Subject: Robotic 3D scanning cell

Hello,

We are a start-up that measures castings and welded frames at our customers' own sites. We need a robotic 3D scanning cell: an arm carries an optical scanner over the part inside a guarded space, while the operator sits outside. Pilot customers are waiting for the first cells, and what they teach us will change the later ones. After that we expect to need 40 a year.

Parts weigh up to 2,000 kg and measure up to 2 m across and 0.7 m high. We need the top and all sides in one set-up, but not the underside. Length error should stay below 0.1 mm per metre, and the operator must be able to check that at the cell. We will try heavier sensors later, so the arm must carry 20 kg, centred 150 mm ahead of its flange and 80 mm off its axis. The flange follows ISO 9409-1-50-4-M6.

The cell goes into a bay of 4.5 x 4.5 m with 3.5 m of headroom. The operator's place may lie outside, along one side. Parts arrive by overhead crane or on a truck, so we need an entrance at least 2.2 m clear and a set-down height of no more than 500 mm. The floor is industrial concrete. We may drill it and cut cable channels, but no cable may lie across it.

We will move cells between sites. A whole cell may weigh 3,000 kg, and no single lift may exceed 1,000 kg. The halls are dusty, at 10 to 35 °C. The supply is 380 V three-phase, 50 or 60 Hz, up to 10 kW.

The cell must meet ISO 10218-2, and it must not restart while anyone is inside. We do our own repairs, so the arm's wearing parts should be catalogue items that we can change on site.

Regards

**Design reasoning**

**What a 2 m, 2 t part asks of the layout**

The scanner's two cameras sit 216 mm apart and toe in by 12°. Their axes cross 108 / tan 12° = 508 mm ahead of them, which is 630 mm ahead of the flange. The wrist centre therefore stays about 715 mm from the surface. The arm reaches 150 + 900 + 803 = 1,853 mm from axis 1 to the wrist centre. The part's axis lies 1,588 mm from axis 1.

| Choice | Taken | Alternative | Why it loses |
|---|---|---|---|
| Seeing all sides | Turntable, fixed arm | Part and arm both fixed | The far side needs 1,588 + 1,000 + 715 = 3,303 mm of reach |
| | | Arm on a track round the part | 2,250 − 1,715 = 535 mm is left in the bay for the rest of the arm |
| Foundation | Arm and table anchored separately | One 4 x 4 m steel plate, 20 mm thick | 2,500 kg before anything stands on it |
| Arm's foot | 600 mm up, on a riser | On a 40 mm floor plate | Looking straight down over the table's centre, it clears parts of only 250 mm; the riser gives 808 mm |
| Wrist motors | Behind the elbow | In the wrist | 4.2 kg moved 0.8 m outward adds 33 N m to axes 2 and 3 |

A scanner at its working distance from a 2 m part comes within 80 mm of axis 1. The sides of the largest parts are therefore scanned from beside the arm, and the table turns them past it.

**Torque, axis by axis**

I estimate the lower arm at 40 kg, the elbow housing with its motors at 45, the tube at 15 and the wrist at 12. Axis 2 at full stretch then holds 9.81 × (20×1.94 + 40×0.45 + 45×0.9 + 15×1.3 + 12×1.7) = 1,350 N m.

| Axis | Needed, N m | Drive rated / peak | Motor or gearhead × ratio | Reducer rated |
|---|---|---|---|---|
| 1 | inertia only | 1,050 / 2,400 | 9.5 × 138 = 1,315 | 1,180 |
| 2 | 1,350 | 1,220 / 3,000 | 9.5 × 161 = 1,530 | 1,225 |
| 3 | 360 | 410 / 1,000 | 4 × 126 = 504 | 412 |
| 4 | 50 | 80 / 180 | 30 × 3 = 90 | in gearhead |
| 5 | 50 | 60 / 100 | 1.9 × 99 = 188 | 78 |
| 6 | 16 | 20 / 32 | 1.9 × 52.5 = 100 | 37 |
| Table | inertia only | 2,150 / 4,000 | 350 × 6.76 = 2,370 | in gearhead |

Axis 2 is the weak one. With the elbow up and 20 kg looking down on the table's centre it needs at most about 1,110 N m, 9% inside its rating, which the links' true weights must confirm. At full stretch its reducer's rating is exceeded by a tenth. That rating is for life in motion, and even constant work there would leave (1,225 / 1,350)^(10/3) = 72% of it. The motor holds the arm there with 1,350 / 161 = 8.4 of its 9.5 N m.

Axis 2's peak torque alone puts about 3,000 / (1.5 × 0.23) = 8.7 kN on the most loaded of the three M16 foot screws, little beside the 157 mm² × 970 N/mm² = 152 kN that an M16 of class 12.9 can bear.

**Two drives through one slim tube**

Motors 5 and 6 turn two shafts, one inside the other, in the forearm. Mitre gears and belts lead on to a compact reducer at each joint. With the reducers last, the play of the gears before them reaches the tool divided by at least 33.

The aluminium tube outgrows the steel shaft by 9.5×10⁻⁶ × 530 × 25 K = 0.13 mm. The shaft's rear bearing has 0.4 mm to slide.

**A set-down face below 500 mm**

Foot 20, beams 300, deck 19.5, slewing ring 60 and platter 34.5 add up to 434 mm. The drive hangs within the height of the beams and turns the ring through a pinion. A 2 m disc of 2 t has ½ × 2,000 × 1² = 1,000 kg m², so the rated torque brings it to 30°/s in 0.25 s.

**Accuracy that does not rest on the arm**

A reducer's lost motion of 1.5 minutes moves the view by 0.00044 × 715 = 0.3 mm. Views must therefore be joined on marks on the part or fixture. The cameras are dowelled to one 8 mm aluminium beam. It grows 0.023 mm per metre and kelvin, so a drift of 4 K uses up nearly the whole error allowance. A dotted calibration plate stands within the arm's reach for checks.

**A guard that the arm could reach over**

Twelve panels, two corner columns, a post and the main cabinet enclose the cell to 2 m. The top is open for the crane. The arm and scanner reach 2.17 m from axis 1, but the nearest wall is 1.02 m away, so the controller's safe zone limits must hold them back. These are still to be worked out from the arm's stopping distances, and set.

A light curtain closes the entrance. It and the stop buttons open two contactors in series. The reset button sits outside, and three radars must find the cell empty before it works. The arm's brakes have their own supply, so their release buttons still work in a stop.

**Pieces, materials and processes**

| Pieces | Material | Process, and what it asks |
|---|---|---|
| Guard, cabinet skins, table hood | DC01, mostly 2 mm | Laser and press brake; relieved corners |
| Riser, table frame, platter | S235 | Cut; riser and frame welded; seats ground |
| Base, frame, lower arm | Ductile iron | Sand casting; 1.5° draft, milled seats |
| Elbow housing, tube, wrist housing | A356 | Cored sand casting |
| Tilt housing, wrist covers, scanner beam | 6061-T6 | Milled; beam laser-cut |
| Motor cover, scanner shell | PA12 | Powder printing; no draft |
| Pinions, roll gear | 16MnCr5 | Hobbed, hardened, bores or seats ground |
| Most shafts, tool flange | 42CrMo4 | Turned; running seats ground |
| Windows | Polycarbonate, 5 mm | Routed |

At 40 a year, sand patterns and cutting programs can still be changed after the pilots. Metal dies could not. Motors, reducers, bearings, belts, the slewing ring, cameras and the control units in the cabinets are bought.

**Cables and hoses**

The arm's harness rises through a 50 mm bore in axis 1 and loops at shoulder and elbow. From the frame to the wrist, the scanner's cable runs outside in a 28 mm conduit. Floor channels lead to arm, table, desk and the guard's duct. A hose drains the oil of axis 1 to a cock beside the sockets.

**Erecting and repair**

The riser is anchored first, and the arm arrives complete. The upper arm and wrist are built aside. The table, guard and cabinets follow. Motors unscrew from outside once their covers are off, and hatches reach the table drive and the post's anchors. The motors' brakes leave with them, so without motor 2 or 3 the arm would fall. A folding pipe stand with a V head, for at least 500 kg, must therefore come with the cell; it isn't in the model yet. Before either motor comes out, the arm is stretched level over the free floor by the entrance, and the stand is set under the tube's waist, 1,045 + 115 − 37 = 1,123 mm up, with the conduit laid aside. It carries at most 1,350 / 1.37 = 985 N. A failed motor cannot bring the arm there, so a sling from a crane or fork-lift truck then holds the tube's waist while that axis's brake is released and the arm is lowered onto the stand. Only one of the two motors may be out at a time, or the elbow would drop. The scanner or sensor must be off the flange before motors 4 to 6 come out.

**Check against the brief**

- Part of 2,000 kg and 2 m: the drive's torque is met; the slewing ring's load rating, and arm paths to the top and all sides of the largest parts, are to be tested. Only 420 mm remains between such a part and the guard, too little for a person. Once the curtain has been broken, the safety controller therefore holds the table's drive at safe torque off in every mode, until all three radars find the cell empty and the reset button is pressed.
- Height 0.7 m: met, 808 mm at the table's centre.
- 0.1 mm per metre: to be tested, with recalibration as the hall warms. The check at the cell isn't shown yet. The plate serves for lengths up to 0.68 m, the diagonal of its dots, once their distances are certified and its growth with heat is worked out and allowed for. For longer ones a certified 2 m bar of carbon fibre, not yet modelled either, is to come with the cell, to be laid on the table and scanned like a part. A steel one would grow 0.0115 × 15 = 0.17 mm per metre from 20 to 35 °C.
- 20 kg at the flange: by the estimated weights the drives hold it even at full stretch, though constant work there wears the reducer of axis 2 faster; its life on the real scanning paths must be worked out before release. The tilting load on the reducers' bearings is to be tested. The flange standard is met: four M6 and a 6 mm dowel hole on a 50 mm circle, round a 31.5 mm pilot.
- Bay: met, 4.05 x 4.03 m with fans and handles and the doors shut; the desk stands outside. A door across the main cabinet's whole opening would swing about 0.4 m beyond the bay. The door therefore takes half of it and reaches 3,988 + 440 = 4,428 mm when open, which stays inside if the guard stands within 60 mm of the bay's far edge. A panel with the second fan closes the other half and is unscrewed for access.
- Headroom: met, 1,045 + 900 + 803 + 318 = 3,066 mm.
- Entrance: met, 2,500 mm at the cabinet's fan. Set-down height: met, 434 mm.
- Floor: met. Runs to arm, table and desk use the channels. A conduit straight from the arm controller's cabinet to the guard's duct would lie open for about 0.3 m, so this run has a floor channel too, about 1 m long. It keeps 215 − 40 = 175 mm from the line of the guard's anchors and comes up under the duct between two of them.
- Mass: estimated at 2,500 of 3,000 kg; a full list of weights must still prove it. Heaviest lift: the turntable, estimated at 600 kg, to be weighed.
- Supply: open. Drives, workstation, monitor and 24 V supplies take 6 + 1.5 + 0.9 + 0.03 + 0.48 + 0.19 = 9.1 kW; losses, the power unit's charging and the arm controller's computer must be added and kept within 10 kW. Data sheets must confirm 380 V at 50 and 60 Hz. Is there a neutral for the 230 V units?
- Dust and 10 to 35 °C: filter fans and sealed bearings are fitted; to be tested.
- ISO 10218-2: to be tested, above all the stopping distance behind the curtain. Restart with someone inside: to be tested with a 2 m part. Such a part can hide a person on the entrance side, beside the part or the arm, from both corner radars, so a third one looks across that side from the post's chamfered corner. Turned by 45°, it sees 110 / 2 − 45 = 10° more than the right angle between guard and entrance on either hand, and the guard behind the arm is 3.9 m away, within its 5 m.
- Catalogue wearing parts: missed for the base pinion, the roll pinion, the roll gear, the inner shaft under its needle bearing and the surfaces under the lip seals, which are our own. Would spares of these, stocked by us, do instead? Changing motors on site is to be tested, as most of their hubs are shrunk on hot.
- 40 a year: the processes suit it, but hours per cell and delivery times are to be worked out.

Axes 4 to 6 have only the controller's limits, and the outside conduit must follow them. Its slack over the full ±400° is to be tested.

The cell's release waits for the tests of the three radars, of the table's lock-off, of the arm's zone limits and of the stopping distance behind the curtain, since people could be hurt without them.

design.py (build123d, millimetres) builds the pieces and their assembly, and ends with product, the parts list, where each made piece names the folder of its shop programs. Part 1 of 7:

FILE: design.py
"""Robotic 3D scanning cell: a six-axis arm with a fringe scanner, a turntable, a guard, cabinets and a desk."""

import math
from bisect import bisect
from collections import defaultdict
from contextlib import contextmanager
from functools import cache
from itertools import accumulate

from build123d import *


# Ways. On the arm, x is forward and y is to its left.
UP, DOWN, FORE, AFT, LEFT, RIGHT = (0, 0, 1), (0, 0, -1), (1, 0, 0), (-1, 0, 0), (0, 1, 0), (0, -1, 0)
STAND, HANG = (Align.CENTER, Align.CENTER, Align.MIN), (Align.CENTER, Align.CENTER, Align.MAX)
DRAFT = 1.5
PRESS, CARRIER_PRESS = 0.03, 0.08  # interference of a needle bearing's cup, and of a steel ring in aluminium
SHRINK = {14: 0.01, 16: 0.012, 19: 0.015, 24: 0.02, 25: 0.02, 40: 0.03}  # interference of a keyed hub, by shaft; at 160 degrees C its bore has grown twice as much
SEAT = 0.01  # interference of a bearing's ring, k5 or N6
CLOSE_SLIP, SLIP, WIDE_SLIP = 0.02, 0.04, 0.14  # undersize of a shaft under a hub that slides on, of a pilot, and of a reducer's spigot
MARK_D, MARK_DEPTH = 3.5, 3  # a pair of drilled marks lines up at each axis's zero, and tells the measuring unit which turn the motor is on
SMALL_DOWEL = (4, 10)
DOWEL_HOLE = (SMALL_DOWEL[0], SMALL_DOWEL[1] / 2 + 2)
DOWEL_SLOT = (SMALL_DOWEL[0] + 1, SMALL_DOWEL[0] + CLOSE_SLIP)  # length and width; it takes up the scatter in the distance of two dowels
EDGE_BREAK = 0.5

# Metric screws: pitch, clearance hole, socket head across, key
METRIC = {3: (0.5, 3.4, 5.5, 2.5), 4: (0.7, 4.5, 7, 3), 5: (0.8, 5.5, 8.5, 4), 6: (1, 6.6, 10, 5), 8: (1.25, 9, 13, 6), 10: (1.5, 11, 16, 8), 12: (1.75, 13.5, 18, 10), 16: (2, 17.5, 24, 14)}
BUTTON_HEAD = {4: (7.6, 2.2), 5: (9.5, 2.75), 6: (10.5, 3.3)}
# Parallel keys to DIN 6885, by shaft: width, height, depth in the shaft
KEYS = {10: (3, 3, 1.8), 14: (5, 5, 3), 16: (5, 5, 3), 19: (6, 6, 3.5), 24: (8, 7, 4), 25: (8, 5, 3), 40: (12, 8, 5)}
# Bearings: bore, outside, width, inner ring's outside
BEARINGS = {"6918": (90, 125, 18, 101), "6813": (65, 85, 10, 71), "6905": (25, 42, 9, 30.4), "6805": (25, 37, 7, 28.8), "3202": (15, 35, 16, 21.4)}

# Guard, counted from its outer corner
CELL, PANEL_W, PANEL_D, CORNER_LEG, CORNER_CHAMFER = 4000, 800, 80, 400, 280
GUARD_H = 2000
SKIN, BEND_R, END_PLATE, COLUMN_R, TUBE_WALL = 2, 2, 8, 20, 2
PANEL_HOLES = (-260, 260)  # in the top flange
PANEL_ANCHORS, SHOE_L, SHOE_W, SHOE_T = (-370, 370), 60, 72, 10  # a shoe in each lower corner leads a push on the guard into its anchor
HATCH_LAP, POST_HATCH, POST_HATCH_AT = 20, (200, 220), (200, 130)  # the post's anchors are reached through it
JOINT_BOLTS = (250, 1750)  # heights
WINDOW_W, WINDOW_LOW, WINDOW_HIGH, WINDOW_LAP, WINDOW_HOLE, PANE = 640, 760, 1880, 30, 8, 5
WINDOW_SCREWS = [(x, z) for x in (-335, 335) for z in (800, 1320, 1840)]
DUCT_W, DUCT_H, DUCT_L, DUCT_SHEET = 50, 45, 788, 1.5
DUCT_MIDDLE = (PANEL_D + DUCT_W / 2, 22)
CORNER_EYES = [(260, 40), (40, 260)]
POST_W, POST_D, POST_CHAMFER = 400, 300, 90  # from the chamfer a radar watches the entrance side, which a large part hides from the corners
POST_EYES = [(200, 40), (200, 260)]
CURTAIN_X, CURTAIN_LOW, CURTAIN_HIGH, CURTAIN_W = 330, 250, 1650, 32  # let into post and cabinet
RADAR, RADAR_Z, RADAR_SCREWS = (80, 50, 35), 450, (-50, 50)

# Cabinets, from their lower left corners
CABINET_AT, CABINET_W, CABINET_L, CABINET_RETURN = (3600, 0), 400, 1170, 85
FRONT_X, FRONT_D, DOOR_END, SWITCH_START = 396, 32, 536, 985  # a door as far as the switch panel would swing out of the bay
CABINET_EYES = [(200, 40), (200, 1130)]
TOWER_AT, ISOLATOR_AT = (300, 1035), (1035, 1400)
RESET_AT = (ISOLATOR_AT[0], 1200)  # outside the light curtain, with the whole cell in view
FAN, FAN_CUT, FAN_SCREWS = 204, 170, 188
DOOR_FAN, PANEL_FAN, END_FAN, BACK_FAN = (350, 350), (720, 350), (200, 1700), (875, 1700)  # heights
BOSS_D, BOSS_L, FRONT_RAIL_W, FRONT_RAIL = 20, 53.5, 20, 40
FRONT_RAILS = (END_PLATE + FRONT_RAIL / 2, GUARD_H - END_PLATE - FRONT_RAIL / 2)
FRONT_SCREWS, DOOR_STOPS = [(y, z) for y in (560, 960, 1010, 1060) for z in FRONT_RAILS], [(486, FRONT_RAILS[0] + 10), (486, FRONT_RAILS[1])]
HINGE_D, HINGE_L, HINGE_PIN, HINGE_LEAF, HINGE_OFF = 10, 20, (6, 14), 26, 6  # lift-off hinges; their axis lies so far off the door's sheet
DOOR_PIVOT, DOOR_HINGES, DOOR_NOTCH, DOOR_SWING = (FRONT_X - SKIN - HINGE_OFF, 95), (46, 1974), 65, 99
DOOR_LOCKS, LOCK_L, CAM_L, CAM_T = [(506, 500), (506, 1500)], 32.1, 45, 3
SPARE_GLANDS, SPARE_GLAND_Z = (140, 190), (100, 1100)  # from the guard's face, on the low cabinet's front and the tall one's back
MOUNTING_W, MOUNTING_H, MOUNTING_AT, MOUNTING_SHEET = 800, 1000, (585, 1000), 3
MOUNTING_SCREWS = [(u, v) for u in (-370, 370) for v in (-470, 470)]
RAIL_HEIGHTS, RAIL_L, RAIL_SCREWS = (330, 60), 700, (-335, 335)
GLAND_AT, GLAND_D = (240, 1035), 25  # for the mains cable, M25 x 1.5
DRIVE_AT, DRIVE_SCREWS = (-200, -280), (-112, 112)
LOW_AT, LOW_W, LOW_L, LOW_RETURN, LOW_PLATE = (3100, 85), 498, 1000, 35, 4
LOW_H = 700
LOW_SCREWS = [(y, z) for y in (20, LOW_L - 20) for z in (60, LOW_H / 2, LOW_H - 60)]
LOW_FAN, LOW_HANDLE, HANDLE_SPAN = (730, 450), (265, 520), 180
LOW_ENTRY, LOW_ENTRY_D = (250, 600), 50
LOW_INLET, LOW_INLET_D = (340, 130), 70  # over the floor channel
LOW_DOOR_Y, LOW_DOOR_Z, LOW_DOOR_LAP = (150, 380), (230, 630), 15  # before the controller's switches and service sockets
LOW_PIVOT, LOW_HINGES, LOW_LOCK, LOW_SWING = (-SKIN - HINGE_OFF, LOW_DOOR_Y[0] - HINGE_OFF), (270, 590), (335, 400), 128
WORKSTATION_AT, WORKSTATION = (3223, 388), (245, 595, 440)
UPS_AT, UPS, UPS_EYES = (3473, 395), (240, 570, 300), [(-98, -262), (-98, 248)]

# Calibration stand and desk, about their middles
STAND_AT, STAND_L, STAND_TOP, STAND_FOOT, STAND_SHEET = (650, 1100), 690, 430, 450, 3
STAND_H = 380
STAND_HATCH, STAND_SOLE, STAND_ANCHORS = (320, 600), (420, 120), (-120, 120)  # the anchors are reached through the hatch under the target
TARGET_W, TARGET_L, TARGET_T, DOT_PITCH, DOT_D, DOT_COLUMNS, DOT_ROWS = 396, 664, 12, 20, 8, 17, 31
TARGET_SCREWS = [(x, y) for x in (-183, 183) for y in (-317, 317)]
DESK_AT, DESK_W, DESK_D = (3405, -420), 1200, 600
DESK_H, DESK_T, DESK_TUBE, DESK_LEGS = 750, 25, 40, (540, 240)
DESK_SCREWS = (-400, 0, 400)
MONITOR_AT, KEYBOARD_AT, PAD_AT, MOUSE_AT, PENDANT_AT, STOP_BOX_AT = (35, 203), (-15, -47), (282, -20), (285, -52), (-455, 168), (548, 252)
MONITOR_LEAN = 5
DESK_HOLES = [(MONITOR_AT[0], 180), (PENDANT_AT[0], 180), (STOP_BOX_AT[0] + 24, 274)]  # under the units that they feed

# Turntable, about its axis
TABLE_AT, PLATTER_D, PLATTER_T, PLATTER_COUNTERBORE = (1500, 2500), 850, 34.5, (18, 11)
HOOD_X, HOOD_Y, HOOD_R, HOOD_TOP, HOOD_OPENING = (-615, 430), (-430, 715), 70, 395, 666
FOOT_W, FOOT_D, FOOT_T, FOOT_Y, FOOT_R, FOOT_ANCHORS = 965, 160, 20, 620, 40, (-422, 0, 422)
BEAM_W, BEAM_H, BEAM_WALL, BEAM_AT, BEAM_ENDS = 100, 300, 10, 250, (-410, 690)
DECK_Z, DECK_T, DECK_X, DECK_Y, DECK_HOLE = FOOT_T + BEAM_H, 19.5, 335, (-335, 500), 380
RING_H, RING_BORE, RING_RACE, RING_COLLAR, RING_FIXED_CIRCLE, RING_CIRCLE = 60, 496, 580, 656, 536, 624
TABLE_MODULE, RING_TEETH, TABLE_PINION_TEETH = 6, 115, 17
TABLE_DRIVE_Y, TABLE_DRIVE_CIRCLE = TABLE_MODULE * (RING_TEETH + TABLE_PINION_TEETH) / 2, 165
TABLE_PINION_Z, TABLE_SHAFT_D, TABLE_DRIVE_PILOT, TABLE_DRIVE_SOCKETS = (DECK_T + 5, DECK_T + 48), 40, 130, (110, 160)
HOOD_SCREWS = [(x, y) for x in (-280, 280) for y in (-280, 280)]
FIXTURE_PITCH, FIXTURE_REACH, PLATTER_DOWELS = 100, 320, [(0, -310), (0, 310)]  # dowels into the slewing ring fill the lower half of these two holes, and a fixture's the upper
HOME_SWITCH_AT, TABLE_STOP_AT = (312, 0), (190, 300)
TABLE_NIPPLE_AT = (TABLE_STOP_AT[0], 200)  # a hose leads from it to the slewing ring's race
TABLE_COVERS = {"Table vent": (-230, 180), "Table socket plate": (-30, 100)}  # middle and width along the left side
TABLE_COVER_Z, TABLE_COVER_H = 200, 120
HOOD_HATCH, HOOD_HATCH_Z = (420, 364), 204  # the drive comes out through the rear one; the right one reaches the home switch and the ring's teeth

# Floor plate and riser
ARM_AT, PLATE_D, PLATE_T, PLATE_NOTCH, ANCHOR_CIRCLE, LIFTING_CIRCLE, LIFTING_D = (2250, 1100), 1200, 40, 42, 1060, 800, 38
RISER_H, RISER_D, RISER_WALL, RISER_RING, RISER_TOP, RISER_PLATE, RISER_HOLE = 600, 508, 12.5, 600, 560, 20, 300
RISER_TOP_T, RISER_CABLES, RISER_CABLE_Z, RISER_CABLE_D = 29.5, (-70, 0, 70), 420, 48  # the holes pass the cables' plugs

AXIS_2_OUT, AXIS_2_UP, LOWER_ARM, AXIS_4_UP, FOREARM, FLANGE_OUT = 150, 445, 900, 115, 795, 85
SWING, LEAN = 20, 15
AXIS_1_RANGE, AXIS_2_RANGE, AXIS_3_RANGE, OVERRUN = (-180, 180), (-95, 155), (-180, 75), 1  # the hard stops lie so many degrees past the controller's limits

# Stop of axis 1: a pin hangs in the frame's lug and leans either way before it meets its slot's end, so one abutment in the base leaves a whole turn
STOP_R, STOP_ANGLE, STOP_PIN_D, STOP_PIN_Z, STOP_PIVOT_Z, STOP_PIVOT_D, STOP_SLOT, STOP_LEAN = 173, 73, 20, (164, 232), 222, 8, (50.5, 20.5), 30
STOP_RACE_R, STOP_RACE_Z, ABUTMENT_W = 188, 160, 20
# Stops of axes 2 and 3: a lug on the lower arm runs between two buffers on cast blocks; counted outward from the arm's middle plane
LUG_2_R, LUG_3_R, STOP_LUG_W, STOP_LUG_TIP, STOP_BLOCK_W, STOP_BLOCK_TIP = 135, 106, 30, 95, 34, 122
BUFFER_D, BUFFER_T, BUFFER_Z, BUFFER_STUD = 25, 12, 107, 10

# Base, from its underside on axis 1
DRUM_R, DRUM_H, DRUM_WALL, WELL_R, BASE_DECK = 203, 180, 15, 166, (118, 143)
BOX_W, BOX_BACK, BOX_H, BOX_WALL = 334, 400, 172, 11
LUG_W, LUG_OUT, LUG_H, LUG_SEAT, FOOT_CIRCLE = 96, 268, 60, 36, 460
BASE_RIM, LUG_SPOT, DRAIN_D, DRAIN_CIRCLE = 2, 31, 9, 280
FOOT_DOWEL_ACROSS, FOOT_DOWEL = 36, (12, 30)
SUMP_D, SUMP_DEPTH, SUMP_OUTLET, DRAIN_COCK_AT = 140, 2, (-53, -31), (-338, -118)  # a hose leads from the sump under reducer 1 to a cock beside the sockets
SOCKET_PLATE_X, SOCKET_PLATE_W, SOCKET_PLATE_T = (-384, -286), 320, 4
SOCKET_PLATE_SCREWS = [(x, y, BASE_RIM) for x in (-366, -300) for y in (-147, 147)]
SOCKET_X, SOCKET_HOLE, SOCKET_SCREWS = -338, 32, 46
BRAKE_BOARD_AT, BRAKE_BOARD, BRAKE_BOARD_SCREWS = (-249, 89), (80, 56), [(x, y) for x in (-35, 35) for y in (-23, 23)]
BUTTON_COVER, BUTTON_COVER_T, BUTTON_COVER_SCREWS, BUTTON_WINDOW = 56, 3, (-22, 22), (42, 30)
BUTTON_D, BUTTON_L, BUTTONS = 8, 18, [(x, y) for y in (7, -7) for x in (-14, 0, 14)]
BUTTON_LID, MAGNET, BUTTON_MAGNETS = (9, 6), (6, 3), [(-21, -21), (21, 21)]  # height and room inside; it keeps hands and tools off the buttons
MEASURING_UNIT_AT, MEASURING_UNIT_SCREWS = (-275, -70), (-62, 62)

# Axis 1: a hollow cycloidal reducer, turned by its centre gear
R1_SEAT, R1_OUTPUT, R1_CASE, R1_FLANGE, R1_FLANGE_Z, R1_TOP, R1_BORE = 140, 220, 240, 290, (166, 186), 210, 80
R1_OUTPUT_CIRCLE, R1_OUTPUT_SPOT, R1_CASE_CIRCLE, R1_RATIO, PINION_ROOM = 170, 200, 266, 36.75, 72
CENTRE_MODULE, CENTRE_TEETH, PINION_1_TEETH, CENTRE_GEAR_Z = 2, 113, 30, (214, 232)
MOTOR_1_X, MOTOR_1_Z = -CENTRE_MODULE * (CENTRE_TEETH + PINION_1_TEETH) / 2, 268
GUIDE_D, GUIDE_BORE, GUIDE_FLANGE, GUIDE_CIRCLE, GUIDE_TOP = 60, 50, 100, 82, 262
GUIDE_GROOVE_D, GUIDE_GROOVE_Z = 55.2, (128, 132)  # squeezes an O-ring of 3 by a fifth

# Reducers 1 to 3 run in oil. Each has a plug to fill; 2 and 3 have one to drain, 1 has one at its level and drains through the base. M10 x 1
PLUG_D, PLUG_L, FILLER_1, LEVEL_1_Z, PLUGS_2_R, PLUGS_3_Y = 10, 8, (62, 85, 252.5), 217, 94, -70

# Frame
DISC_R, DISC_TOP, NOSE_R, GEAR_ROOM_TOP = 158, 256, 82, 236
UPRIGHT_Y, HUB_2_R, UPRIGHT_WALL = (-92, 15), 124, 13
HOOD_1_X, HOOD_1_Y, HOOD_1_TOP, HOOD_1_PLUG = (-55, 42), 130, 335, (-18, 81, 332.8)

# Axes 2 and 3: cycloidal reducers, counted outward from the face that they are screwed to
R2 = dict(flange=221, flange_t=20, body=190, body_out=40, pilot_in=34, output=170, face=46, case_circle=205, case_screw=8, output_circle=130, output_screw=12, output_count=10, ratio=161)
R3 = dict(flange=159, flange_t=16, body=135, body_out=62, pilot_in=12, output=118, face=68, case_circle=147, case_screw=6, output_circle=92, output_screw=10, output_count=8, ratio=126)
R2_SEAT_DEPTH, R3_SEAT, MOTOR_2_WALL = 44, -84, 25  # the motors' screw holes end blind in their walls

# Servo motors, counted from their flange
LARGE_MOTOR = dict(square=125, length=270, flange_t=14, pilot=110, circle=145, screw=8, shaft=24, shaft_l=50)
ELBOW_MOTOR = dict(square=100, length=210, flange_t=10, pilot=80, circle=115, screw=6, shaft=19, shaft_l=36)
MOTOR_SOCKETS = (-150, -200)  # power with brake, resolver
WRIST_MOTOR = dict(square=60, length=145, flange_t=8, pilot=50, circle=70, screw=5, shaft=14, shaft_l=30, collar=20, shoulder=3.5)
ROLL_MOTOR = dict(square=70, length=175, flange_t=8, pilot=60, circle=78, screw=6, shaft=16, shaft_l=44, collar=30, shoulder=19)  # its gearhead's nose carries the bearing up to the pinion
ROLL_PILOT_L, ROLL_NOSE = 12, (50, 18)

# Lower arm: x along it, z outward from the arm's middle plane; rows of x, y0, y1, z0, z1, fullness, widest line
LOWER_PARTING, SHOULDER_R, ELBOW_R = 164, 100, 70
LOWER_ROWS = [(-100, -100, 100, 138, 218, (3, 6), 164), (12, -100, 100, 138, 222, (3, 6), 164), (150, -84, 92, 138, 227, (3.2, 6), 164), (300, -68, 84, 138, 228, (3.5, 6), 164),
              (480, -58, 76, 140, 228, (3.5, 6), 164), (720, -58, 66, 146, 228, (3.5, 6), 164), (888, -70, 70, 151, 227, (3.5, 6), 164), (970, -70, 70, 151, 226, (3.5, 6), 164)]
LOWER_ROOM_ROWS = [(-89, -89, 89, 149, 208, (3, 6), 164), (12, -89, 89, 149, 212, (3, 6), 164), (150, -75, 83, 147, 218, (3.2, 6), 164), (300, -59, 75, 147, 219, (3.5, 6), 164),
                   (480, -49, 67, 149, 219, (3.5, 6), 164), (720, -49, 57, 155, 219, (3.5, 6), 164), (825, -53, 58, 158, 219, (3.5, 6), 164)]
SHOULDER_FLOOR, SHOULDER_WINDOW, SHOULDER_CAP_Z, SHOULDER_CAP_D, SHOULDER_CAP_CIRCLE = 160, 152, 202, 180, 166
ELBOW_SCREW_Z, ELBOW_SPOT, HARNESS_WINDOWS, HARNESS_WINDOW_D = 188, (44, 222), (215, 725), 64
ELBOW_HOLLOW = (52, 202)
CONDUIT_BOSSES, CONDUIT_BOSS_Z, CONDUIT_D, CLAMP_H = (200, 380, 560, 740), 230, 28, 31
HOUSING_CLAMP, WRIST_CLAMP = (196, -50, 20), (-137, 0, -66)

# Arm housing, from axis 3; rows of x, z0, z1, -left, -right, fullness, widest line
HOUSING_ROWS = [(-114, 12, 226, -114, 88, 4.5, 0), (-60, 5, 228, -118, 89, 4.5, 0), (20, 0, 230, -122, 90, 4.5, 0), (104, 10, 226, -120, 90, 3.4, 0),
                (160, 22, 214, -108, 90, 2.5, 0), (217, 25, 205, -92, 90, 2, 0)]
# The bulge over motor 3: rows of y, -front, -rear, z0, z1, fullness
BULGE_ROWS = [(-70, -85, 85, -85, 85, 2), (40, -90, 86, -83, 83, 2.4), (128, -100, 85, -76, 76, 3), (192, -58, 78, -62, 62, 3.5)]
BULGE_EDGE = 16
SEAM_X, SEAM_Y, COVER_WALL, HUB_3_R, MOTOR_3_Y, WRIST_MOTOR_X, HOUSING_FRONT = 106, -62, 3.5, 86, -52, 104, 217
COVER_SCREWS = [(-82, 180), (-84, 68), (84, 52)]
BUMPER_AT = (-90, -92, 124)  # keeps the harness off the housing's corner
JUNCTION_AT, JUNCTION, JUNCTION_Y, JUNCTION_HOLE, JUNCTION_HOLE_D = (112, 120), (70, 56, 56), -86, (91, 120), 28
# Timing belts HTD 5M, 9 wide, with the thickness of their backs; heights count from the face that the belt's tension roller stands on
BELT_PITCH, BELT_W, BELT_BACK, BELT_Z, PULLEY_RIM, PULLEY_UNDERSIZE = 5, 9, 1.7, 8, (7.5, 17.5), 1.14
ROLLER_D, ROLLER_ALONG, ROLLER_DENT, ROLLER_THROW, ROLLER_FOOT = 16, 0.43, 5, 2, (12, 12)  # turning the roller's eccentric foot takes up 1 of the belt's length

# Axis 4 and the drives behind the tube. Its gears and the wrist's mitres are packed with grease, and all ball bearings are sealed
GEAR_ROOM_X, GEAR_ROOM_D, TUBE_BEARINGS, CAP_D, CAP_CIRCLE, CAP_T = 118, 118, (156, 196), 178, 164, 10
CAP_NIP = 0.2  # the cap's flange stands off the housing, so that its nose clamps the outer rings
BEND_FLOAT = 0.4  # the hollow shaft's rear bearing slides in its seat as the tube warms and grows
WRIST_MODULE, GEAR_4_TEETH, PINION_4_TEETH = 1.5, 75, 25
MOTOR_BELT = (40, 20, 65.5)  # teeth of the large and the small pulley, and their distance: a belt of 285
GEAR_4_X, GEAR_4_CIRCLE, SPACER_6, SPACER_BORE = (132, 146), 72, 31, 36
BEND_SEAL, BEND_WAY_D, GREASE_PLUGS = (25, 47, 7), 41, [(AFT, (SEAM_X, y, 65)) for y in (-14, 14)]  # new grease goes in at one and drives the old out at the other
# The stool bridges the belt of axis 5 and carries motors 5 and 6: its legs, screws and dowels, from axis 4 downward and to the right
STOOL_H, STOOL_T, STOOL_LEGS = 32, 8, [((2, 30), (36, 48)), ((-96, -76), (36, 48)), ((-96, -62), (-48, -36))]
STOOL_SCREWS, STOOL_DOWELS = [(22, 42), (-84, 42), (-84, -42)], [(9, 42), (-69, -42)]
BEND_SHAFT_D, BEND_SHAFT_BORE, FLANGE_SHAFT_D, TUBE_BORE, NEEDLE_D, NEEDLE_L = 25, 14, 12, 52, 16, 10
COUPLING_SCREW, COUPLING_KEY_HOLE = (8, 14), 9  # across and along the spacer of motor 6
MESH_SET, MESH_SLOT = 0.17, 0.6  # motor 4 is pushed along its slotted seat until 0.03 of play is left at the teeth, then screwed tight
MOTOR_4_AT = (WRIST_MODULE * (GEAR_4_TEETH + PINION_4_TEETH) / 2 - MESH_SET, AXIS_4_UP)
MOTOR_5_AT = (0, AXIS_4_UP + MOTOR_BELT[2])
MOTOR_6_AT, MOTOR_6_X = (0, AXIS_4_UP), WRIST_MOTOR_X - STOOL_H - SPACER_6

# Tube: radius and distance from axis 3
TUBE_SHOULDER, TUBE_FACE, TUBE_END, TUBE_PILOT, WRIST_CIRCLE, WRIST_SCREW_X = 228, 647, 673, 70, 116, 637
TUBE_SHAPE = [(75, 228), (75, 290), (70, 326), (54, 345), (43, 390), (37.5, 440), (37, 500), (37.5, 565), (47, 592), (64, 612), (67, 626), (67, 647)]
TUBE_ROOM = [(22, 130), (22, 185), (34, 215), (34, 236), (66, 244), (66, 290), (60, 322), (45, 342), (35, 390), (29, 440), (29, 570), (36, 600), (36, 625), (15, 650), (15, 700)]

# Wrist, from its centre. Shafts, mitres and belts run fast; each axis has its reducer last, so their play and twist reach the tool divided by its ratio
WRIST_BACK, WRIST_R, CHEEK_R, CROSS_R, CHEEK_Y, FORK_Y, BRIDGE_R = TUBE_FACE - FOREARM, 67, 67, 51, 68, 34, 38
CHEEK_BELT, BELT_POCKET_R, WRIST_HUB, PULLEY_SCREW_Z, PULLEY_RECESS = (48, 32, 84), (54, 38), 20, 13, 16  # a belt of 370 in each cheek
CROSS_X = -CHEEK_BELT[2]
CARRIER_D, CARRIER_L, CARRIER_BORE, PULLER_CIRCLE, WRIST_ROOM = 64, 18, 30, 50, 61
LEFT_POCKET, RIGHT_POCKET = 54, 62  # floors of the belt pockets: axis 6 runs through the left cheek, axis 5 through the right
JOURNAL_D, JOURNAL_KEY, INNER_JOURNAL, OUTER_JOURNAL, END_THREAD = 10, 8, 20, 12.5, 14  # the wrist's mitres and pulleys slide on over a key, and a screw in the shaft's end clamps them
END_WASHER = (14, 4.3, 1.5)
WRIST_COVER_SCREWS = [(60.5 * math.cos(math.radians(a)), 60.5 * math.sin(math.radians(a))) for a in (-100, -35, 35, 100)] + [(CROSS_X - 20, z) for z in (-39, 39)]
COVER_LUG = 3.5
LEFT_COVER, RIGHT_COVER = (8, 3, 5), (16, 10, 13)  # thickness, edge radius, recess
TILT_W, TILT_R, TILT_NOSE, TILT_RECESS, TILT_BORE, TILT_CIRCLE, TILT_BEARING_Y = 64, 42, 40, 3, 34, 46, 40
TILT_SEAT = TILT_W / 2 - TILT_RECESS
# Compact cycloidal reducers with their main bearings, counted from the wrist's centre
R5 = dict(flange=80, flange_z=(42, 55), body=62, back=67, output=56, face=TILT_SEAT, case_circle=71, case_screw=4, ratio=33)
R6 = dict(flange=63, flange_z=(TILT_NOSE, 68), pilot=48, output=50, face=74, recess=30, case_circle=57, case_screw=3, output_circle=42, ratio=35)
FLANGE_D, FLANGE_CIRCLE, FLANGE_PILOT = 63, 50, 31.5  # ISO 9409-1-50-4-M6
FLANGE_T, FLANGE_COUNTERBORE = FLANGE_OUT - R6["face"], (7.5, 4.5)

# Scanner, from the tool flange
ADAPTOR_L, ADAPTOR_NECK, ADAPTOR_FLANGE, ADAPTOR_PILOT, BRACKET_T, BRACKET_W, BRACKET_TOP = 62, 34, 10, 30, 12, 76, 34
BEAM_Z, BEAM_T, SHELL_WALL, SHELL_TOP, POD_TOP = -42, 8, 3, 62, 38
SCANNER_BACK, SCANNER_BAR, SCANNER_HALF, NOSE_HALF, NOSE_FRONT, NOSE_STEP = 57, 108, 128, 52, 205, 165
HORN_Y, HORN_FRONT, LAMPS, LAMP_D = (105, 131), 170, [(90, 12), (90, -40)], 12
CAMERA_AT, CAMERA_TOE, POD_W, POD_L, CAMERA_SCREWS = (122, 108), 12, 72, 112, (-14, 14)
PROJECTOR_AT, PROJECTOR, PROJECTOR_SCREWS = (140, 0), (84, 80, 58), [(x, y) for x in (-30, 30) for y in (-28, 28)]
BRACKET_SCREWS, SHELL_SCREWS = (-28, 28), [(x, y) for x in (80,) for y in (-66, 66)] + [(192, -38), (192, 38)]
DOWEL_SPAN = (-14, 14)  # two small dowels under each camera and under the bracket, one beside the adaptor's pilot
TRIGGER_BOARD, TRIGGER_BOARD_X, TRIGGER_BOARD_SCREWS = (56, 70), 128, [(x, y) for x in (-23, 23) for y in (-30, 30)]
SCANNER_SOCKET_AT, SCANNER_SOCKET_D = (90, -50), 20
AIR_HOLES, AIR_HOLE_D = [(89, y) for y in (-21, -7, 7, 21)], 11  # the projector's fan draws through them


# Features

def facing(way, point=(0, 0, 0)):
    """A place whose z points that way."""
    return Plane(point, x_dir=LEFT if way[0] else FORE, z_dir=way).location


def ring(way, centre, circle, count, start=0.0):
    """Points on a bolt circle."""
    return [tuple((facing(way, centre) * Rot(0, 0, start + 360 * k / count) * Pos(circle / 2, 0)).position) for k in range(count)]


def drill(way, points, d, depth, mode=Mode.SUBTRACT):
    """Holes into a face that looks that way."""
    with Locations(*[facing(way, p) for p in points]):
        Cylinder(d / 2, depth, align=HANG, mode=mode)


def boss(way, points, d, height):
    with Locations(*[facing(way, p) for p in points]):
        Cylinder(d / 2, height, align=STAND)


def seat(way, point, d, depth, lead=0.5):
    """A bore with its lead-in chamfer."""
    drill(way, [point], d, depth)
    with Locations(facing(way, point)):
        Cone(d / 2, d / 2 + lead, lead, align=HANG, mode=Mode.SUBTRACT)


def dowel_slot(first, second, size, depth):
    """Under a piece, for the second of two dowels; it points at the first."""
    with BuildSketch(Pos(*second)) as sketch:
        SlotOverall(*size, rotation=math.degrees(math.atan2(second[1] - first[1], second[0] - first[0])))
    extrude(sketch.sketch, amount=depth, dir=UP, mode=Mode.SUBTRACT)


def hole_and_slot(first, second):
    """For two small dowels under a piece."""
    drill(DOWN, [first], *DOWEL_HOLE)
    dowel_slot(first, second, DOWEL_SLOT, DOWEL_HOLE[1])


def block(x, y, z, mode=Mode.ADD):
    """A box between pairs of coordinates."""
    with Locations((sum(x) / 2, sum(y) / 2, sum(z) / 2)):
        Box(abs(x[1] - x[0]), abs(y[1] - y[0]), abs(z[1] - z[0]), mode=mode)


def rounded_block(x, y, z, radius, axis=Axis.Z, top=0, mode=Mode.ADD):
    with BuildPart() as piece:
        block(x, y, z)
        fillet(piece.edges().filter_by(axis), radius)
        if top:
            fillet(piece.edges().group_by(axis)[-1], top)
    add(piece.part, mode=mode)


def blend(body, radius, above=0):
    """Adds a body to a casting, with a fillet where the two meet above that height."""
    add(body)
    fillet([e for e in edges(Select.NEW) if e.center().Z > above + 1], radius)


def flat(points, radii=()):
    """A polygon; radii: (corner's number, radius)."""
    face = Face(Wire.make_polygon(points))
    for k, radius in radii:
        face = face.fillet_2d(radius, [face.vertices().sort_by_distance((*points[k], 0)[:3])[0]])
    return face if face.normal_at().Z > 0 else -face


def turned(points, lead=0.5, mode=Mode.ADD, at=Location()):
    """Revolves (radius, z) about z, and chamfers the square outer corners."""
    p, out = [Vector(q) for q in points], []
    sense = sum(a.cross(b).Z for a, b in zip(p, p[1:] + p[:1]))
    for a, b, c in zip(p[-1:] + p[:-1], p, p[1:] + p[:1]):
        u, v = (a - b).normalized(), (c - b).normalized()
        square = lead and b.X > 0 and abs(u.dot(v)) < 1e-6 and v.cross(u).Z * sense > 0 and min((a - b).length, (c - b).length) > 2.2 * lead
        out += [b + u * lead, b + v * lead] if square else [b]
    revolve(at * Plane.XZ.location * Face(Wire.make_polygon(out)), Axis.Z.located(at), mode=mode)


def steps(*rows):
    """The outline of a stepped round piece from rows of (diameter, z from, z to): along the outside, then back through the bore."""
    return [p for d, a, b in rows for p in ((d / 2, a), (d / 2, b))]


def strip(points, t=SKIN, radius=BEND_R):
    """The section of a bent sheet, which lies left of the points. radius: inside, one for all bends or one for each."""
    p = [Vector(q) for q in points]
    ways = [(b - a).normalized() for a, b in zip(p, p[1:])]
    left = [Vector(-w.Y, w.X) for w in ways]
    inner = [p[0] + left[0] * t, *(q + (a + b) * (t / (1 + a.dot(b))) for q, a, b in zip(p[1:], left, left[1:])), p[-1] + left[-1] * t]
    radii, corners = radius if isinstance(radius, tuple) else (radius,) * (len(p) - 2), []
    for k, (a, b, r) in enumerate(zip(ways, ways[1:], radii), 1):
        corners += [(k, r + t * (a.cross(b).Z > 0)), (2 * len(p) - 1 - k, r + t * (a.cross(b).Z < 0))]
    return flat([tuple(q) for q in p + inner[::-1]], corners)


def belt(a, ra, b, rb):
    """The outline round two circles that lie on the x axis."""
    s = (ra - rb) / (b - a)
    c = math.sqrt(1 - s * s)
    with BuildSketch() as sketch:
        with BuildLine():
            ThreePointArc((a + ra * s, ra * c), (a - ra, 0), (a + ra * s, -ra * c))
            Line((a + ra * s, -ra * c), (b + rb * s, -rb * c))
            ThreePointArc((b + rb * s, -rb * c), (b + rb, 0), (b + rb * s, rb * c))
            Line((b + rb * s, rb * c), (a + ra * s, ra * c))
        make_face()
    return sketch.face()


def drafted(shape, left, right=0.0):
    """A body between y = right and y = left that narrows both ways from y = 0; shape(inset) gives its outline in x and z."""
    slope = math.tan(math.radians(DRAFT))
    return Solid.make_loft([(Pos(0, y, 0) * Plane.XZ.location * shape(abs(y) * slope)).outer_wire() for y in sorted({left, 0, right})], ruled=True)


def tapered(shape, height, draft=DRAFT, mode=Mode.ADD):
    """A body that stands on z = 0 and narrows upward; shape(inset) gives its outline."""
    add(Solid.make_loft([shape(0).outer_wire(), (Pos(0, 0, height) * shape(height * math.tan(math.radians(draft)))).outer_wire()], ruled=True), mode=mode)


def pulley_r(teeth):
    return (teeth * BELT_PITCH / math.pi - PULLEY_UNDERSIZE) / 2


def tension_roller(large, small, distance):
    """The roller's place on the back of the belt, with x along the run; the large pulley lies at the origin, the small one on -x."""
    a, b = pulley_r(large), pulley_r(small)
    run = math.sqrt(distance ** 2 - (a - b) ** 2)
    return Rot(0, 0, math.degrees(math.asin((a - b) / distance))) * Pos(-ROLLER_ALONG * run, a + BELT_BACK + ROLLER_D / 2 - ROLLER_DENT)


def roller_screw(drive):
    return tuple((tension_roller(*drive) * Pos(ROLLER_THROW, 0)).position)


def oblong(x, y, radius):
    return lambda inset: flat([(x[0] + inset, y[0] + inset), (x[1] - inset, y[0] + inset), (x[1] - inset, y[1] - inset), (x[0] + inset, y[1] - inset)], [(k, radius - inset) for k in range(4)])


def keyway(d, low, high):
    width, height, depth = KEYS[d]
    block((0, d / 2 + height - depth + 0.2), (-width / 2, width / 2), (low, high), Mode.SUBTRACT)


def keyseat(d, z, length):
    with BuildSketch(facing(FORE, (d / 2 - KEYS[d][2], 0, z))) as sketch:
        SlotOverall(length, KEYS[d][0], rotation=90)
    extrude(sketch.sketch, amount=KEYS[d][2] + 0.1, dir=FORE, mode=Mode.SUBTRACT)


def fitted_key(d, z, length):
    with BuildSketch(facing(FORE, (d / 2 - KEYS[d][2], 0, z))) as sketch:
        SlotOverall(length, KEYS[d][0], rotation=90)
    extrude(sketch.sketch, amount=KEYS[d][1], dir=FORE)


def half_tooth(module, teeth, radius, backlash):
    """Half the angle that a 20 degree involute tooth takes at that radius."""
    pitch, pressure = module * teeth / 2, math.radians(20)
    roll = math.acos(min(1, pitch * math.cos(pressure) / radius))
    return (math.pi * module / 2 - backlash) / (2 * pitch) + math.tan(pressure) - pressure - math.tan(roll) + roll


def spur(module, teeth, z):
    """Involute teeth between two heights; one tooth points along x."""
    pitch, backlash = module * teeth / 2, 0.05 * module
    root, tip, edges = pitch - 1.25 * module, pitch + module, []
    foot = max(root, pitch * math.cos(math.radians(20)))
    flank = [foot + (tip - foot) * f for f in (0, 0.2, 0.5, 1)]
    for k in range(teeth):
        at = lambda r, side, n=k: Vector(r * math.cos(a := 2 * math.pi * n / teeth + side * half_tooth(module, teeth, r, backlash)), r * math.sin(a), z[0])
        rise = [Edge.make_line(at(root, -1), at(foot, -1))] if foot > root + 0.01 else []
        fall = [Edge.make_line(at(foot, 1), at(root, 1))] if rise else []
        low = root if rise else foot
        edges += [*rise, Edge.make_spline([at(r, -1) for r in flank]), Edge.make_three_point_arc(at(tip, -1), at(tip, 0), at(tip, 1)),
                  Edge.make_spline([at(r, 1) for r in flank[::-1]]), *fall, Edge.make_three_point_arc(at(low, 1), at(low, 0, k + 0.5), at(low, -1, k + 1))]
    wheel = Face(Wire(edges))
    if foot - root > 0.5 * module:  # the hob rounds the roots of a small pinion
        wheel = wheel.fillet_2d(0.5 * module, [v for v in wheel.vertices() if math.hypot(v.X, v.Y) < root + 0.01])
    extrude(wheel, amount=z[1] - z[0], dir=UP)


# Sculpted bodies

def cross_section(x, y0, y1, z0, z1, n, mid, slope):
    """The outline across x: y0 to y1 wide at height mid, z0 to z1 high. n: 2 an ellipse, 6 nearly square, (above, below). Both halves lean in by slope."""
    y, half, edges = (y0 + y1) / 2, (y1 - y0) / 2, []
    for high, power in zip((z1 - mid, z0 - mid), n):
        lean = min(slope * abs(high), 0.6 * half)
        turns = [k * math.pi / 200 for k in range(201)]
        rise = [abs(math.sin(t)) ** (2 / power) if 0 < k < 200 else 0 for k, t in enumerate(turns)]
        fine = [(x, y + (half - lean * r) * math.copysign(abs(math.cos(t)) ** (2 / power), math.cos(t)), mid + high * r) for t, r in zip(turns, rise)]
        run = [0, *accumulate(math.dist(a, b) for a, b in zip(fine, fine[1:]))]
        spots = [(bisect(run, s := run[-1] * k / 12) - 1, s) for k in range(1, 12)]
        points = [Vector(fine[0]), *(Vector(fine[i]) + (Vector(fine[i + 1]) - Vector(fine[i])) * ((s - run[i]) / (run[i + 1] - run[i])) for i, s in spots), Vector(fine[-1])]
        ways = [Vector(0, -lean, way * high).normalized() * (run[-1] / 12) for way in (1, -1)]
        edges.append(Edge.make_spline(points, ways, parameters=list(range(13)), scale=False))
    return Wire(edges)


def closing(row, depth, how):
    """Rows that close an end over depth, as a "dome" or as a barrel about "z"."""
    x, y0, y1, z0, z1, n, mid = row
    y, out = (y0 + y1) / 2, []
    for f in (0.12, 0.2, 0.3, 0.4, 0.5, 0.6, 0.7, 0.8, 0.87, 0.93, 0.97, 0.99, 1):
        fz = f if how == "dome" else 1 - (1 - f) ** 4 * 1.3
        out.append((x + depth * (1 - math.sqrt(1 - f * f)), y + (y0 - y) * f, y + (y1 - y) * f, mid + (z0 - mid) * fz, mid + (z1 - mid) * fz, n, mid))
    return out


def even(rows, step):
    """Rows at even steps, on curves that pass through the given ones and never overshoot them."""
    plain = [(*r[:5], *(r[5] if isinstance(r[5], tuple) else (r[5], r[5])), r[6]) for r in rows]
    gaps = [math.hypot(b[0] - a[0], max(abs(v - u) for u, v in zip(a[1:5], b[1:5]))) for a, b in zip(plain, plain[1:])]
    rates = [[(v - u) / h for u, v in zip(a, b)] for a, b, h in zip(plain, plain[1:], gaps)]
    slopes = [rates[0], *([2 * p * q / (p + q) if p * q > 0 else 0 for p, q in zip(a, b)] for a, b in zip(rates, rates[1:])), rates[-1]]
    out, count = [], max(round(sum(gaps) / step), 20)
    for i in range(count):
        s, k = i * sum(gaps) / (count - 1), 0
        while k < len(gaps) - 1 and s > gaps[k]:
            s, k = s - gaps[k], k + 1
        t, h = s / gaps[k], gaps[k]
        r = [(1 + 2 * t) * (1 - t) ** 2 * a + t * (1 - t) ** 2 * h * p + t * t * (3 - 2 * t) * b + t * t * (t - 1) * h * q for a, b, p, q in zip(plain[k], plain[k + 1], slopes[k], slopes[k + 1])]
        out.append((*r[:5], (r[5], r[6]), r[7]))
    return out


def sculpted(rows, wall=0.0, start=None, end=None, draft=DRAFT, step=20, at=Plane.XY):
    """A smooth solid along x through rows; start, end: (depth, how) closes that end. With wall: the room inside."""
    rows = [(*r[:6], r[6] if len(r) > 6 else (r[3] + r[4]) / 2) for r in rows]
    if wall:
        slope = lambda k, i: (rows[min(k + 1, len(rows) - 1)][i] - rows[max(k - 1, 0)][i]) / (rows[min(k + 1, len(rows) - 1)][0] - rows[max(k - 1, 0)][0])
        rows = [(r[0], *(r[i] + wall * math.hypot(1, slope(k, i)) * (1 if i % 2 else -1) for i in range(1, 5)), *r[5:]) for k, r in enumerate(rows)]
    for way, how in ((1, start), (-1, end)):
        first, rest = (rows[0], rows[1:]) if way > 0 else (rows[-1], rows[-2::-1])
        first = (first[0] + way * wall * bool(how), *first[1:])
        rows = ((closing(first, way * max(how[0] - wall, 1), how[1]) if how else [first]) + rest)[::way]
    rows = even(rows, step)
    near = [(rows[max(k - 1, 0)], rows[min(k + 1, len(rows) - 1)]) for k in range(len(rows))]
    steep = [min(math.hypot(1, max(abs(b[1] - a[1]), abs(b[2] - a[2])) / (b[0] - a[0])), 4) for a, b in near]
    return Solid.make_loft([at * cross_section(*r, math.tan(math.radians(draft)) * s) for r, s in zip(rows, steep)])


# The arm's castings and covers

FOOT_BOLTS = ring(UP, (0, 0, LUG_SEAT), FOOT_CIRCLE, 3)
FOOT_DOWELS = [tuple((Rot(0, 0, angle) * Pos(FOOT_CIRCLE / 2, side * FOOT_DOWEL_ACROSS)).position) for angle, side in ((120, 1), (240, -1))]
R1_OUTPUT_BOLTS = ring(DOWN, (0, 0, BASE_DECK[0] + 2), R1_OUTPUT_CIRCLE, 9)
R1_CASE_BOLTS = ring(DOWN, (0, 0, R1_FLANGE_Z[1]), R1_CASE_CIRCLE, 12, 15)
GUIDE_SCREWS = ring(DOWN, (0, 0, BASE_DECK[0] + 2), GUIDE_CIRCLE, 3)
DRAINS = ring(UP, (0, 0, BASE_DECK[1]), DRAIN_CIRCLE, 3)
BOX_CEILING = BOX_H - BOX_WALL
ABUTMENT, STOP_PIVOT = Rot(0, 0, STOP_ANGLE + 180) * Pos(0, 0, STOP_RACE_Z), Rot(0, 0, STOP_ANGLE) * Pos(STOP_R, 0, STOP_PIVOT_Z)
BRAKE_BOARD_POSTS = [(BRAKE_BOARD_AT[0] + x, BRAKE_BOARD_AT[1] + y, BOX_CEILING - 10) for x, y in BRAKE_BOARD_SCREWS]
MEASURING_UNIT_POSTS = [(MEASURING_UNIT_AT[0], MEASURING_UNIT_AT[1] + y, BOX_CEILING - 10) for y in MEASURING_UNIT_SCREWS]


def zero_mark(way, at):
    drill(way, [Vector(at) + Vector(way)], MARK_D, MARK_DEPTH + 1)


def motor_screws(size, way, point):
    return ring(way, point, size["circle"], 4, 45)


def box_outline(inset):
    half, back = BOX_W / 2 - inset, BOX_BACK - inset
    with BuildSketch() as sketch:
        with BuildLine():
            Polyline((15 - back, half), (-90, half), (-90, -half), (15 - back, -half))
            ThreePointArc((15 - back, -half), (-back, 0), (15 - back, half))
        make_face()
        fillet(sketch.vertices().group_by(Axis.X)[0], 24 - inset)
    return sketch.face()


@cache
def base_outside(stock=0):
    """A drum on three lugs with the connector box behind it. stock: what the foundry adds under the feet."""
    slope = math.tan(math.radians(DRAFT))
    with BuildPart() as rear:
        tapered(box_outline, BOX_H)
        fillet(rear.edges().group_by(Axis.Z)[-1], 12)
    with BuildPart() as lug:
        tapered(oblong((150, LUG_OUT), (-LUG_W / 2, LUG_W / 2), 16), LUG_H, 3)
        fillet(lug.edges().group_by(Axis.Z)[-1], 6)
        with Locations(facing(DOWN, (FOOT_CIRCLE / 2, 0, LUG_H))):
            tapered(oblong((-18, 18), (-27, 27), 9), LUG_H - LUG_SEAT - 2, 3, Mode.SUBTRACT)
    with BuildPart() as race:
        turned([(0, STOP_RACE_Z), (STOP_RACE_R - 1, STOP_RACE_Z), (STOP_RACE_R, DRUM_H + 1), (0, DRUM_H + 1)], 0)
        with Locations(ABUTMENT):
            tapered(oblong((WELL_R, DRUM_R), (-ABUTMENT_W / 2, ABUTMENT_W / 2), 3), DRUM_H + 1 - STOP_RACE_Z, 3, Mode.SUBTRACT)
    with BuildPart() as base:
        Cone(DRUM_R, DRUM_R - DRUM_H * slope, DRUM_H, align=STAND)
        fillet(base.edges().group_by(Axis.Z)[-1], 8)
        blend(rear.part, 6)
        for angle in (0, 120, 240):
            blend(Rot(0, 0, angle) * lug.part, 5)
        with Locations((BRAKE_BOARD_AT[0] - 4, 17, BOX_H - 1)):
            Cone(14, 13, 4, align=STAND)
        turned([(0, BASE_DECK[1]), (WELL_R - 6, BASE_DECK[1]), (WELL_R - 2, BASE_DECK[1] + 4), (WELL_R, DRUM_H + 1), (0, DRUM_H + 1)], 0, Mode.SUBTRACT)
        add(race.part, mode=Mode.SUBTRACT)
        split(bisect_by=Plane.XY.offset(BASE_RIM), keep=Keep.TOP)
        with PolarLocations(0, 3), Locations(facing(DOWN, (0, 0, BASE_RIM))):
            tapered(oblong((DRUM_R - 8, LUG_OUT - 1), (1 - LUG_W / 2, LUG_W / 2 - 1), 15), BASE_RIM + stock, 3)
    return base.part


@cache
def base_room():
    """The core: the room under the deck and in the connector box, less the posts that hang from the box's ceiling."""
    inside = DRUM_R - DRUM_WALL
    with BuildPart() as room:
        tapered(lambda inset: box_outline(BOX_WALL + inset), BOX_CEILING)
        turned([(0, BASE_DECK[0] - 10), (DRUM_R - 8, BASE_DECK[0] - 10), (DRUM_R - 4, BOX_H), (0, BOX_H)], 0, Mode.SUBTRACT)
        block((-132, 0), (-BOX_W, BOX_W), (-1, BOX_H), Mode.SUBTRACT)
        turned([(0, 0), (inside, 0), (inside - 4, BASE_DECK[0] - 8), (inside - 12, BASE_DECK[0]), (0, BASE_DECK[0])], 0)
        split(bisect_by=Plane.XY.offset(BASE_RIM), keep=Keep.TOP)
        for x, y, _ in SOCKET_PLATE_SCREWS:  # ribs on the walls
            rib = oblong((x - 9 if x > SOCKET_X else -BOX_BACK, x + 9), sorted((y - math.copysign(9, y), math.copysign(BOX_W / 2, y))), 6)
            tapered(rib, BOX_H, -1, Mode.SUBTRACT)
        for points, d in ((BRAKE_BOARD_POSTS, 8), (MEASURING_UNIT_POSTS, 14)):
            height = BOX_CEILING + 1 - points[0][2]
            with Locations(*points):
                Cone(d / 2, d / 2 + 0.03 * height, height, align=STAND, mode=Mode.SUBTRACT)
    return room.part


def make_base():
    with BuildPart() as base:
        add(base_outside())
        add(base_room(), mode=Mode.SUBTRACT)
        seat(UP, (0, 0, BASE_DECK[1]), R1_OUTPUT, BASE_DECK[1] - R1_SEAT)
        seat(DOWN, (0, 0, BASE_DECK[0] + 2), GUIDE_D, 30, 1)
        drill(UP, [(0, 0, R1_SEAT)], SUMP_D, SUMP_DEPTH)
        drill(UP, [(*SUMP_OUTLET, R1_SEAT)], PLUG_D, R1_SEAT - BASE_DECK[0])
        drill(DOWN, FOOT_DOWELS, FOOT_DOWEL[0], FOOT_DOWEL[1] / 2 + 3)
        with Locations(ABUTMENT):
            zero_mark(UP, (STOP_R + 4, 0, DRUM_H - STOP_RACE_Z))
        drill(UP, DRAINS, DRAIN_D, BASE_DECK[1] - BASE_DECK[0])
        drill(UP, [(x, y, LUG_H) for x, y, _ in FOOT_BOLTS], LUG_SPOT, LUG_H - LUG_SEAT)
        drill(UP, FOOT_BOLTS, METRIC[16][1], LUG_SEAT)
        drill(DOWN, [(0, 0, BASE_DECK[0])], R1_OUTPUT_SPOT, 2)
        drill(DOWN, R1_OUTPUT_BOLTS, METRIC[12][1], 25)
        drill(DOWN, GUIDE_SCREWS, 5, 14)
        drill(DOWN, SOCKET_PLATE_SCREWS, 6, 16)
        drill(DOWN, BRAKE_BOARD_POSTS, 3, 10)
        drill(DOWN, MEASURING_UNIT_POSTS, 5, 13)
        with BuildSketch(Pos(*BRAKE_BOARD_AT, BOX_CEILING)):
            RectangleRounded(*BUTTON_WINDOW, 5)
        extrude(amount=BOX_WALL, mode=Mode.SUBTRACT)
        drill(UP, [(BRAKE_BOARD_AT[0], BRAKE_BOARD_AT[1] + y, BOX_H) for y in BUTTON_COVER_SCREWS], 4, BOX_WALL)
    return base.part

def make_button_cover():
    """It carries the six buttons that release the brakes."""
    with BuildPart() as cover:
        with BuildSketch():
            RectangleRounded(BUTTON_COVER, BUTTON_COVER, 6)
            with Locations(*[(0, y) for y in BUTTON_COVER_SCREWS]):
                Circle(METRIC[4][1] / 2, mode=Mode.SUBTRACT)
            with Locations(*BUTTONS):
                Circle(BUTTON_D / 2 + 0.15, mode=Mode.SUBTRACT)
        extrude(amount=BUTTON_COVER_T)
    return cover.part


def make_button_lid():
    """Two magnets hold it on the steel plate."""
    height, room = BUTTON_LID
    with BuildPart() as lid:
        rounded_block((-BUTTON_COVER / 2, BUTTON_COVER / 2), (-BUTTON_COVER / 2, BUTTON_COVER / 2), (0, height), 6, top=2)
        rounded_block((-23, 23), (-15, 15), (0, room), 3, mode=Mode.SUBTRACT)
        with BuildSketch():
            SlotOverall(BUTTON_COVER - 3, 9, rotation=90)
        extrude(amount=room, mode=Mode.SUBTRACT)
        drill(DOWN, [(*at, 0) for at in BUTTON_MAGNETS], MAGNET[0] + 0.3, MAGNET[1])
    return lid.part


def make_stop_pin():
    """About its pivot, which lies along x."""
    low, high = (z - STOP_PIVOT_Z for z in STOP_PIN_Z)
    with BuildPart() as pin:
        turned(steps((STOP_PIN_D, low, high), (0, high, low)), 1)
        drill(FORE, [(STOP_PIN_D / 2, 0, 0)], STOP_PIVOT_D + 0.2, STOP_PIN_D)
    return pin.part


def arm_axes(angle):
    """The lower arm's axes when it has turned so far: x along it, z outward."""
    return Rot(0, angle, 0) * Plane((0, 0, 0), x_dir=UP, z_dir=RIGHT).location


# Each stop: the lug's place when it meets the buffer, and the side that the buffer lies on
STOPS_2 = [(Pos(AXIS_2_OUT, 0, AXIS_2_UP) * arm_axes(limit - side * OVERRUN) * Pos(LUG_2_R, 0), side) for limit, side in zip(AXIS_2_RANGE, (1, -1))]
STOPS_3 = [(arm_axes(side * OVERRUN - limit) * Pos(-LUG_3_R, 0), side) for limit, side in zip(AXIS_3_RANGE, (1, -1))]


def stop_block(at, side, root, tip=STOP_BLOCK_TIP, inward=0):
    near = STOP_LUG_W / 2 + BUFFER_T - (BUFFER_Z - root) * math.tan(math.radians(DRAFT))
    half = STOP_BLOCK_W / 2 + STOP_LUG_W / 2 + BUFFER_T - near
    with Locations(at * Pos(0, 0, root)):
        tapered(oblong((-half, half + inward), sorted((side * near, side * (near + 2 * half))), 5), tip - root)


def on_stop_block(at, side, z=STOP_BLOCK_TIP):
    """A point on the block's middle line."""
    return tuple((at * Pos(0, side * (STOP_LUG_W / 2 + BUFFER_T + STOP_BLOCK_W / 2), z)).position)


def buffer_place(at, side):
    """On the block's drafted face."""
    return at * Pos(0, side * (STOP_LUG_W / 2 + BUFFER_T), BUFFER_Z) * Rot(side * (90 - DRAFT), 0, 0)


def buffer_holes(stops):
    with Locations(*[buffer_place(*stop) for stop in stops]):
        drill(UP, [(0, 0, 0)], 8, BUFFER_STUD + 6)


def upright_outline(inset):
    """The frame's upright: from the disc, up behind the cable way and round the hub of axis 2."""
    r, rear = HUB_2_R - inset, HOOD_1_X[0] + inset
    on_hub = lambda a: (AXIS_2_OUT + r * math.cos(math.radians(a)), AXIS_2_UP + r * math.sin(math.radians(a)))
    tangent = lambda a, z: (on_hub(a)[0] - (z - on_hub(a)[1]) * math.tan(math.radians(a)), z)
    knee = (rear, on_hub(150)[1] - (rear - on_hub(150)[0]) / math.tan(math.radians(150)))
    with BuildSketch() as sketch:
        with BuildLine():
            Polyline(on_hub(150), knee, (rear, GEAR_ROOM_TOP + 2), tangent(-48, GEAR_ROOM_TOP + 2), on_hub(-48))
            ThreePointArc(on_hub(-48), on_hub(50), on_hub(150))
        make_face()
    return sketch.face()


@cache
def frame_outside(stock=0):
    """A disc with a nose for motor 1, and the upright. stock: what the foundry adds to the nose."""
    with BuildPart() as nose:
        boss(UP, [(MOTOR_1_X, 0, R1_FLANGE_Z[1])], 2 * NOSE_R, MOTOR_1_Z + stock - R1_FLANGE_Z[1])
        add(drafted(oblong((-300, MOTOR_1_X + LARGE_MOTOR["square"] / 2 + 4), (0, MOTOR_1_Z + (stock or 20)), 3), NOSE_R + 5, -NOSE_R - 5), mode=Mode.INTERSECT)
    with BuildPart() as frame:
        turned([(0, R1_FLANGE_Z[1]), (DISC_R, R1_FLANGE_Z[1]), (DISC_R, DISC_TOP - 16), (DISC_R - 12, DISC_TOP - 5), (0, DISC_TOP + 2)], 0)
        blend(nose.part, 5, R1_FLANGE_Z[1])
        blend(drafted(upright_outline, UPRIGHT_Y[1] - 2, UPRIGHT_Y[0] + 2), 3)
        with Locations(facing(RIGHT, (AXIS_2_OUT, UPRIGHT_Y[0] + 3, AXIS_2_UP))):
            Cone(R2["flange"] / 2 + 4, R2["flange"] / 2 + 3, 3, align=STAND)
        with Locations(facing(LEFT, (AXIS_2_OUT, UPRIGHT_Y[1] - 3, AXIS_2_UP))):
            Cone(87, 86, 3, align=STAND)
        add(drafted(oblong((HOOD_1_X[0] + 1, HOOD_1_X[1]), (GEAR_ROOM_TOP, HOOD_1_TOP), 16), HOOD_1_Y))
        blend(drafted(oblong((10, 90), (R1_FLANGE_Z[1] + 8, GEAR_ROOM_TOP + 2), 12), 210), 5)  # lug for the stop pin
        rib = lambda inset: flat([(-5 + inset, 400), (100, 400), (100, 572 - inset), (-5 + inset, 492 - inset)], [(3, 30 - inset)])
        blend(drafted(rib, 8, -8), 3)
        blend(drafted(oblong((120, 176), (540, 582), 10), 8, -48), 3)  # lifting pad
        for stop in STOPS_2:
            stop_block(*stop, 0)
    return frame.part


@cache
def frame_room():
    """The core of the upright: the room under the oil room of axis 2 and the cable way through both sides."""
    with BuildPart() as room:
        add(drafted(lambda inset: upright_outline(UPRIGHT_WALL + 2 + inset), 0, UPRIGHT_Y[0] + UPRIGHT_WALL + 2))
        block((-200, 300), (-200, 200), (0, DISC_TOP + 6), Mode.SUBTRACT)
        drill(RIGHT, [(AXIS_2_OUT, -100, AXIS_2_UP)], 2 * HUB_2_R - 12, 110, Mode.SUBTRACT)
        add(drafted(oblong((HOOD_1_X[0] + 12, HOOD_1_X[1] - 11), (DISC_TOP + 5, HOOD_1_TOP - 11), 12), HOOD_1_Y + 40, UPRIGHT_Y[0] - 40))
    return room.part


@cache
def oil_room():
    with BuildPart() as room:
        floor = MOTOR_2_WALL - UPRIGHT_Y[1]
        turned([(0, -55), (50, -55), (50, floor), (96, floor), (102, floor + 6), (102, 44), (90, 56), (90, 140), (0, 140)], 0, at=facing(RIGHT, (AXIS_2_OUT, 0, AXIS_2_UP)))
    return room.part


R2_CASE_BOLTS = ring(RIGHT, (AXIS_2_OUT, UPRIGHT_Y[0], AXIS_2_UP), R2["case_circle"], 12, 15)
FIXTURE_SCREWS = [p for p in R1_CASE_BOLTS if p[1] < -120 or p[0] > 90 and p[1] > 90 or p[0] < -90 and abs(p[1]) > 90]
MOTOR_1_SCREWS = motor_screws(LARGE_MOTOR, UP, (MOTOR_1_X, 0, MOTOR_1_Z))
MOTOR_2_SCREWS = motor_screws(LARGE_MOTOR, LEFT, (AXIS_2_OUT, UPRIGHT_Y[1], AXIS_2_UP))
FRAME_PLUGS = [(UP, FILLER_1), (RIGHT, (0, 0.2 - DISC_R, LEVEL_1_Z)), *[(LEFT, (AXIS_2_OUT, UPRIGHT_Y[1] - 2, AXIS_2_UP + side * PLUGS_2_R)) for side in (1, -1)], (UP, HOOD_1_PLUG)]
STOP_PIVOT_L = 50


def plug_holes(plugs, depth):
    for way, at in plugs:
        drill(way, [Vector(at) + Vector(way)], PLUG_D, depth + 1)
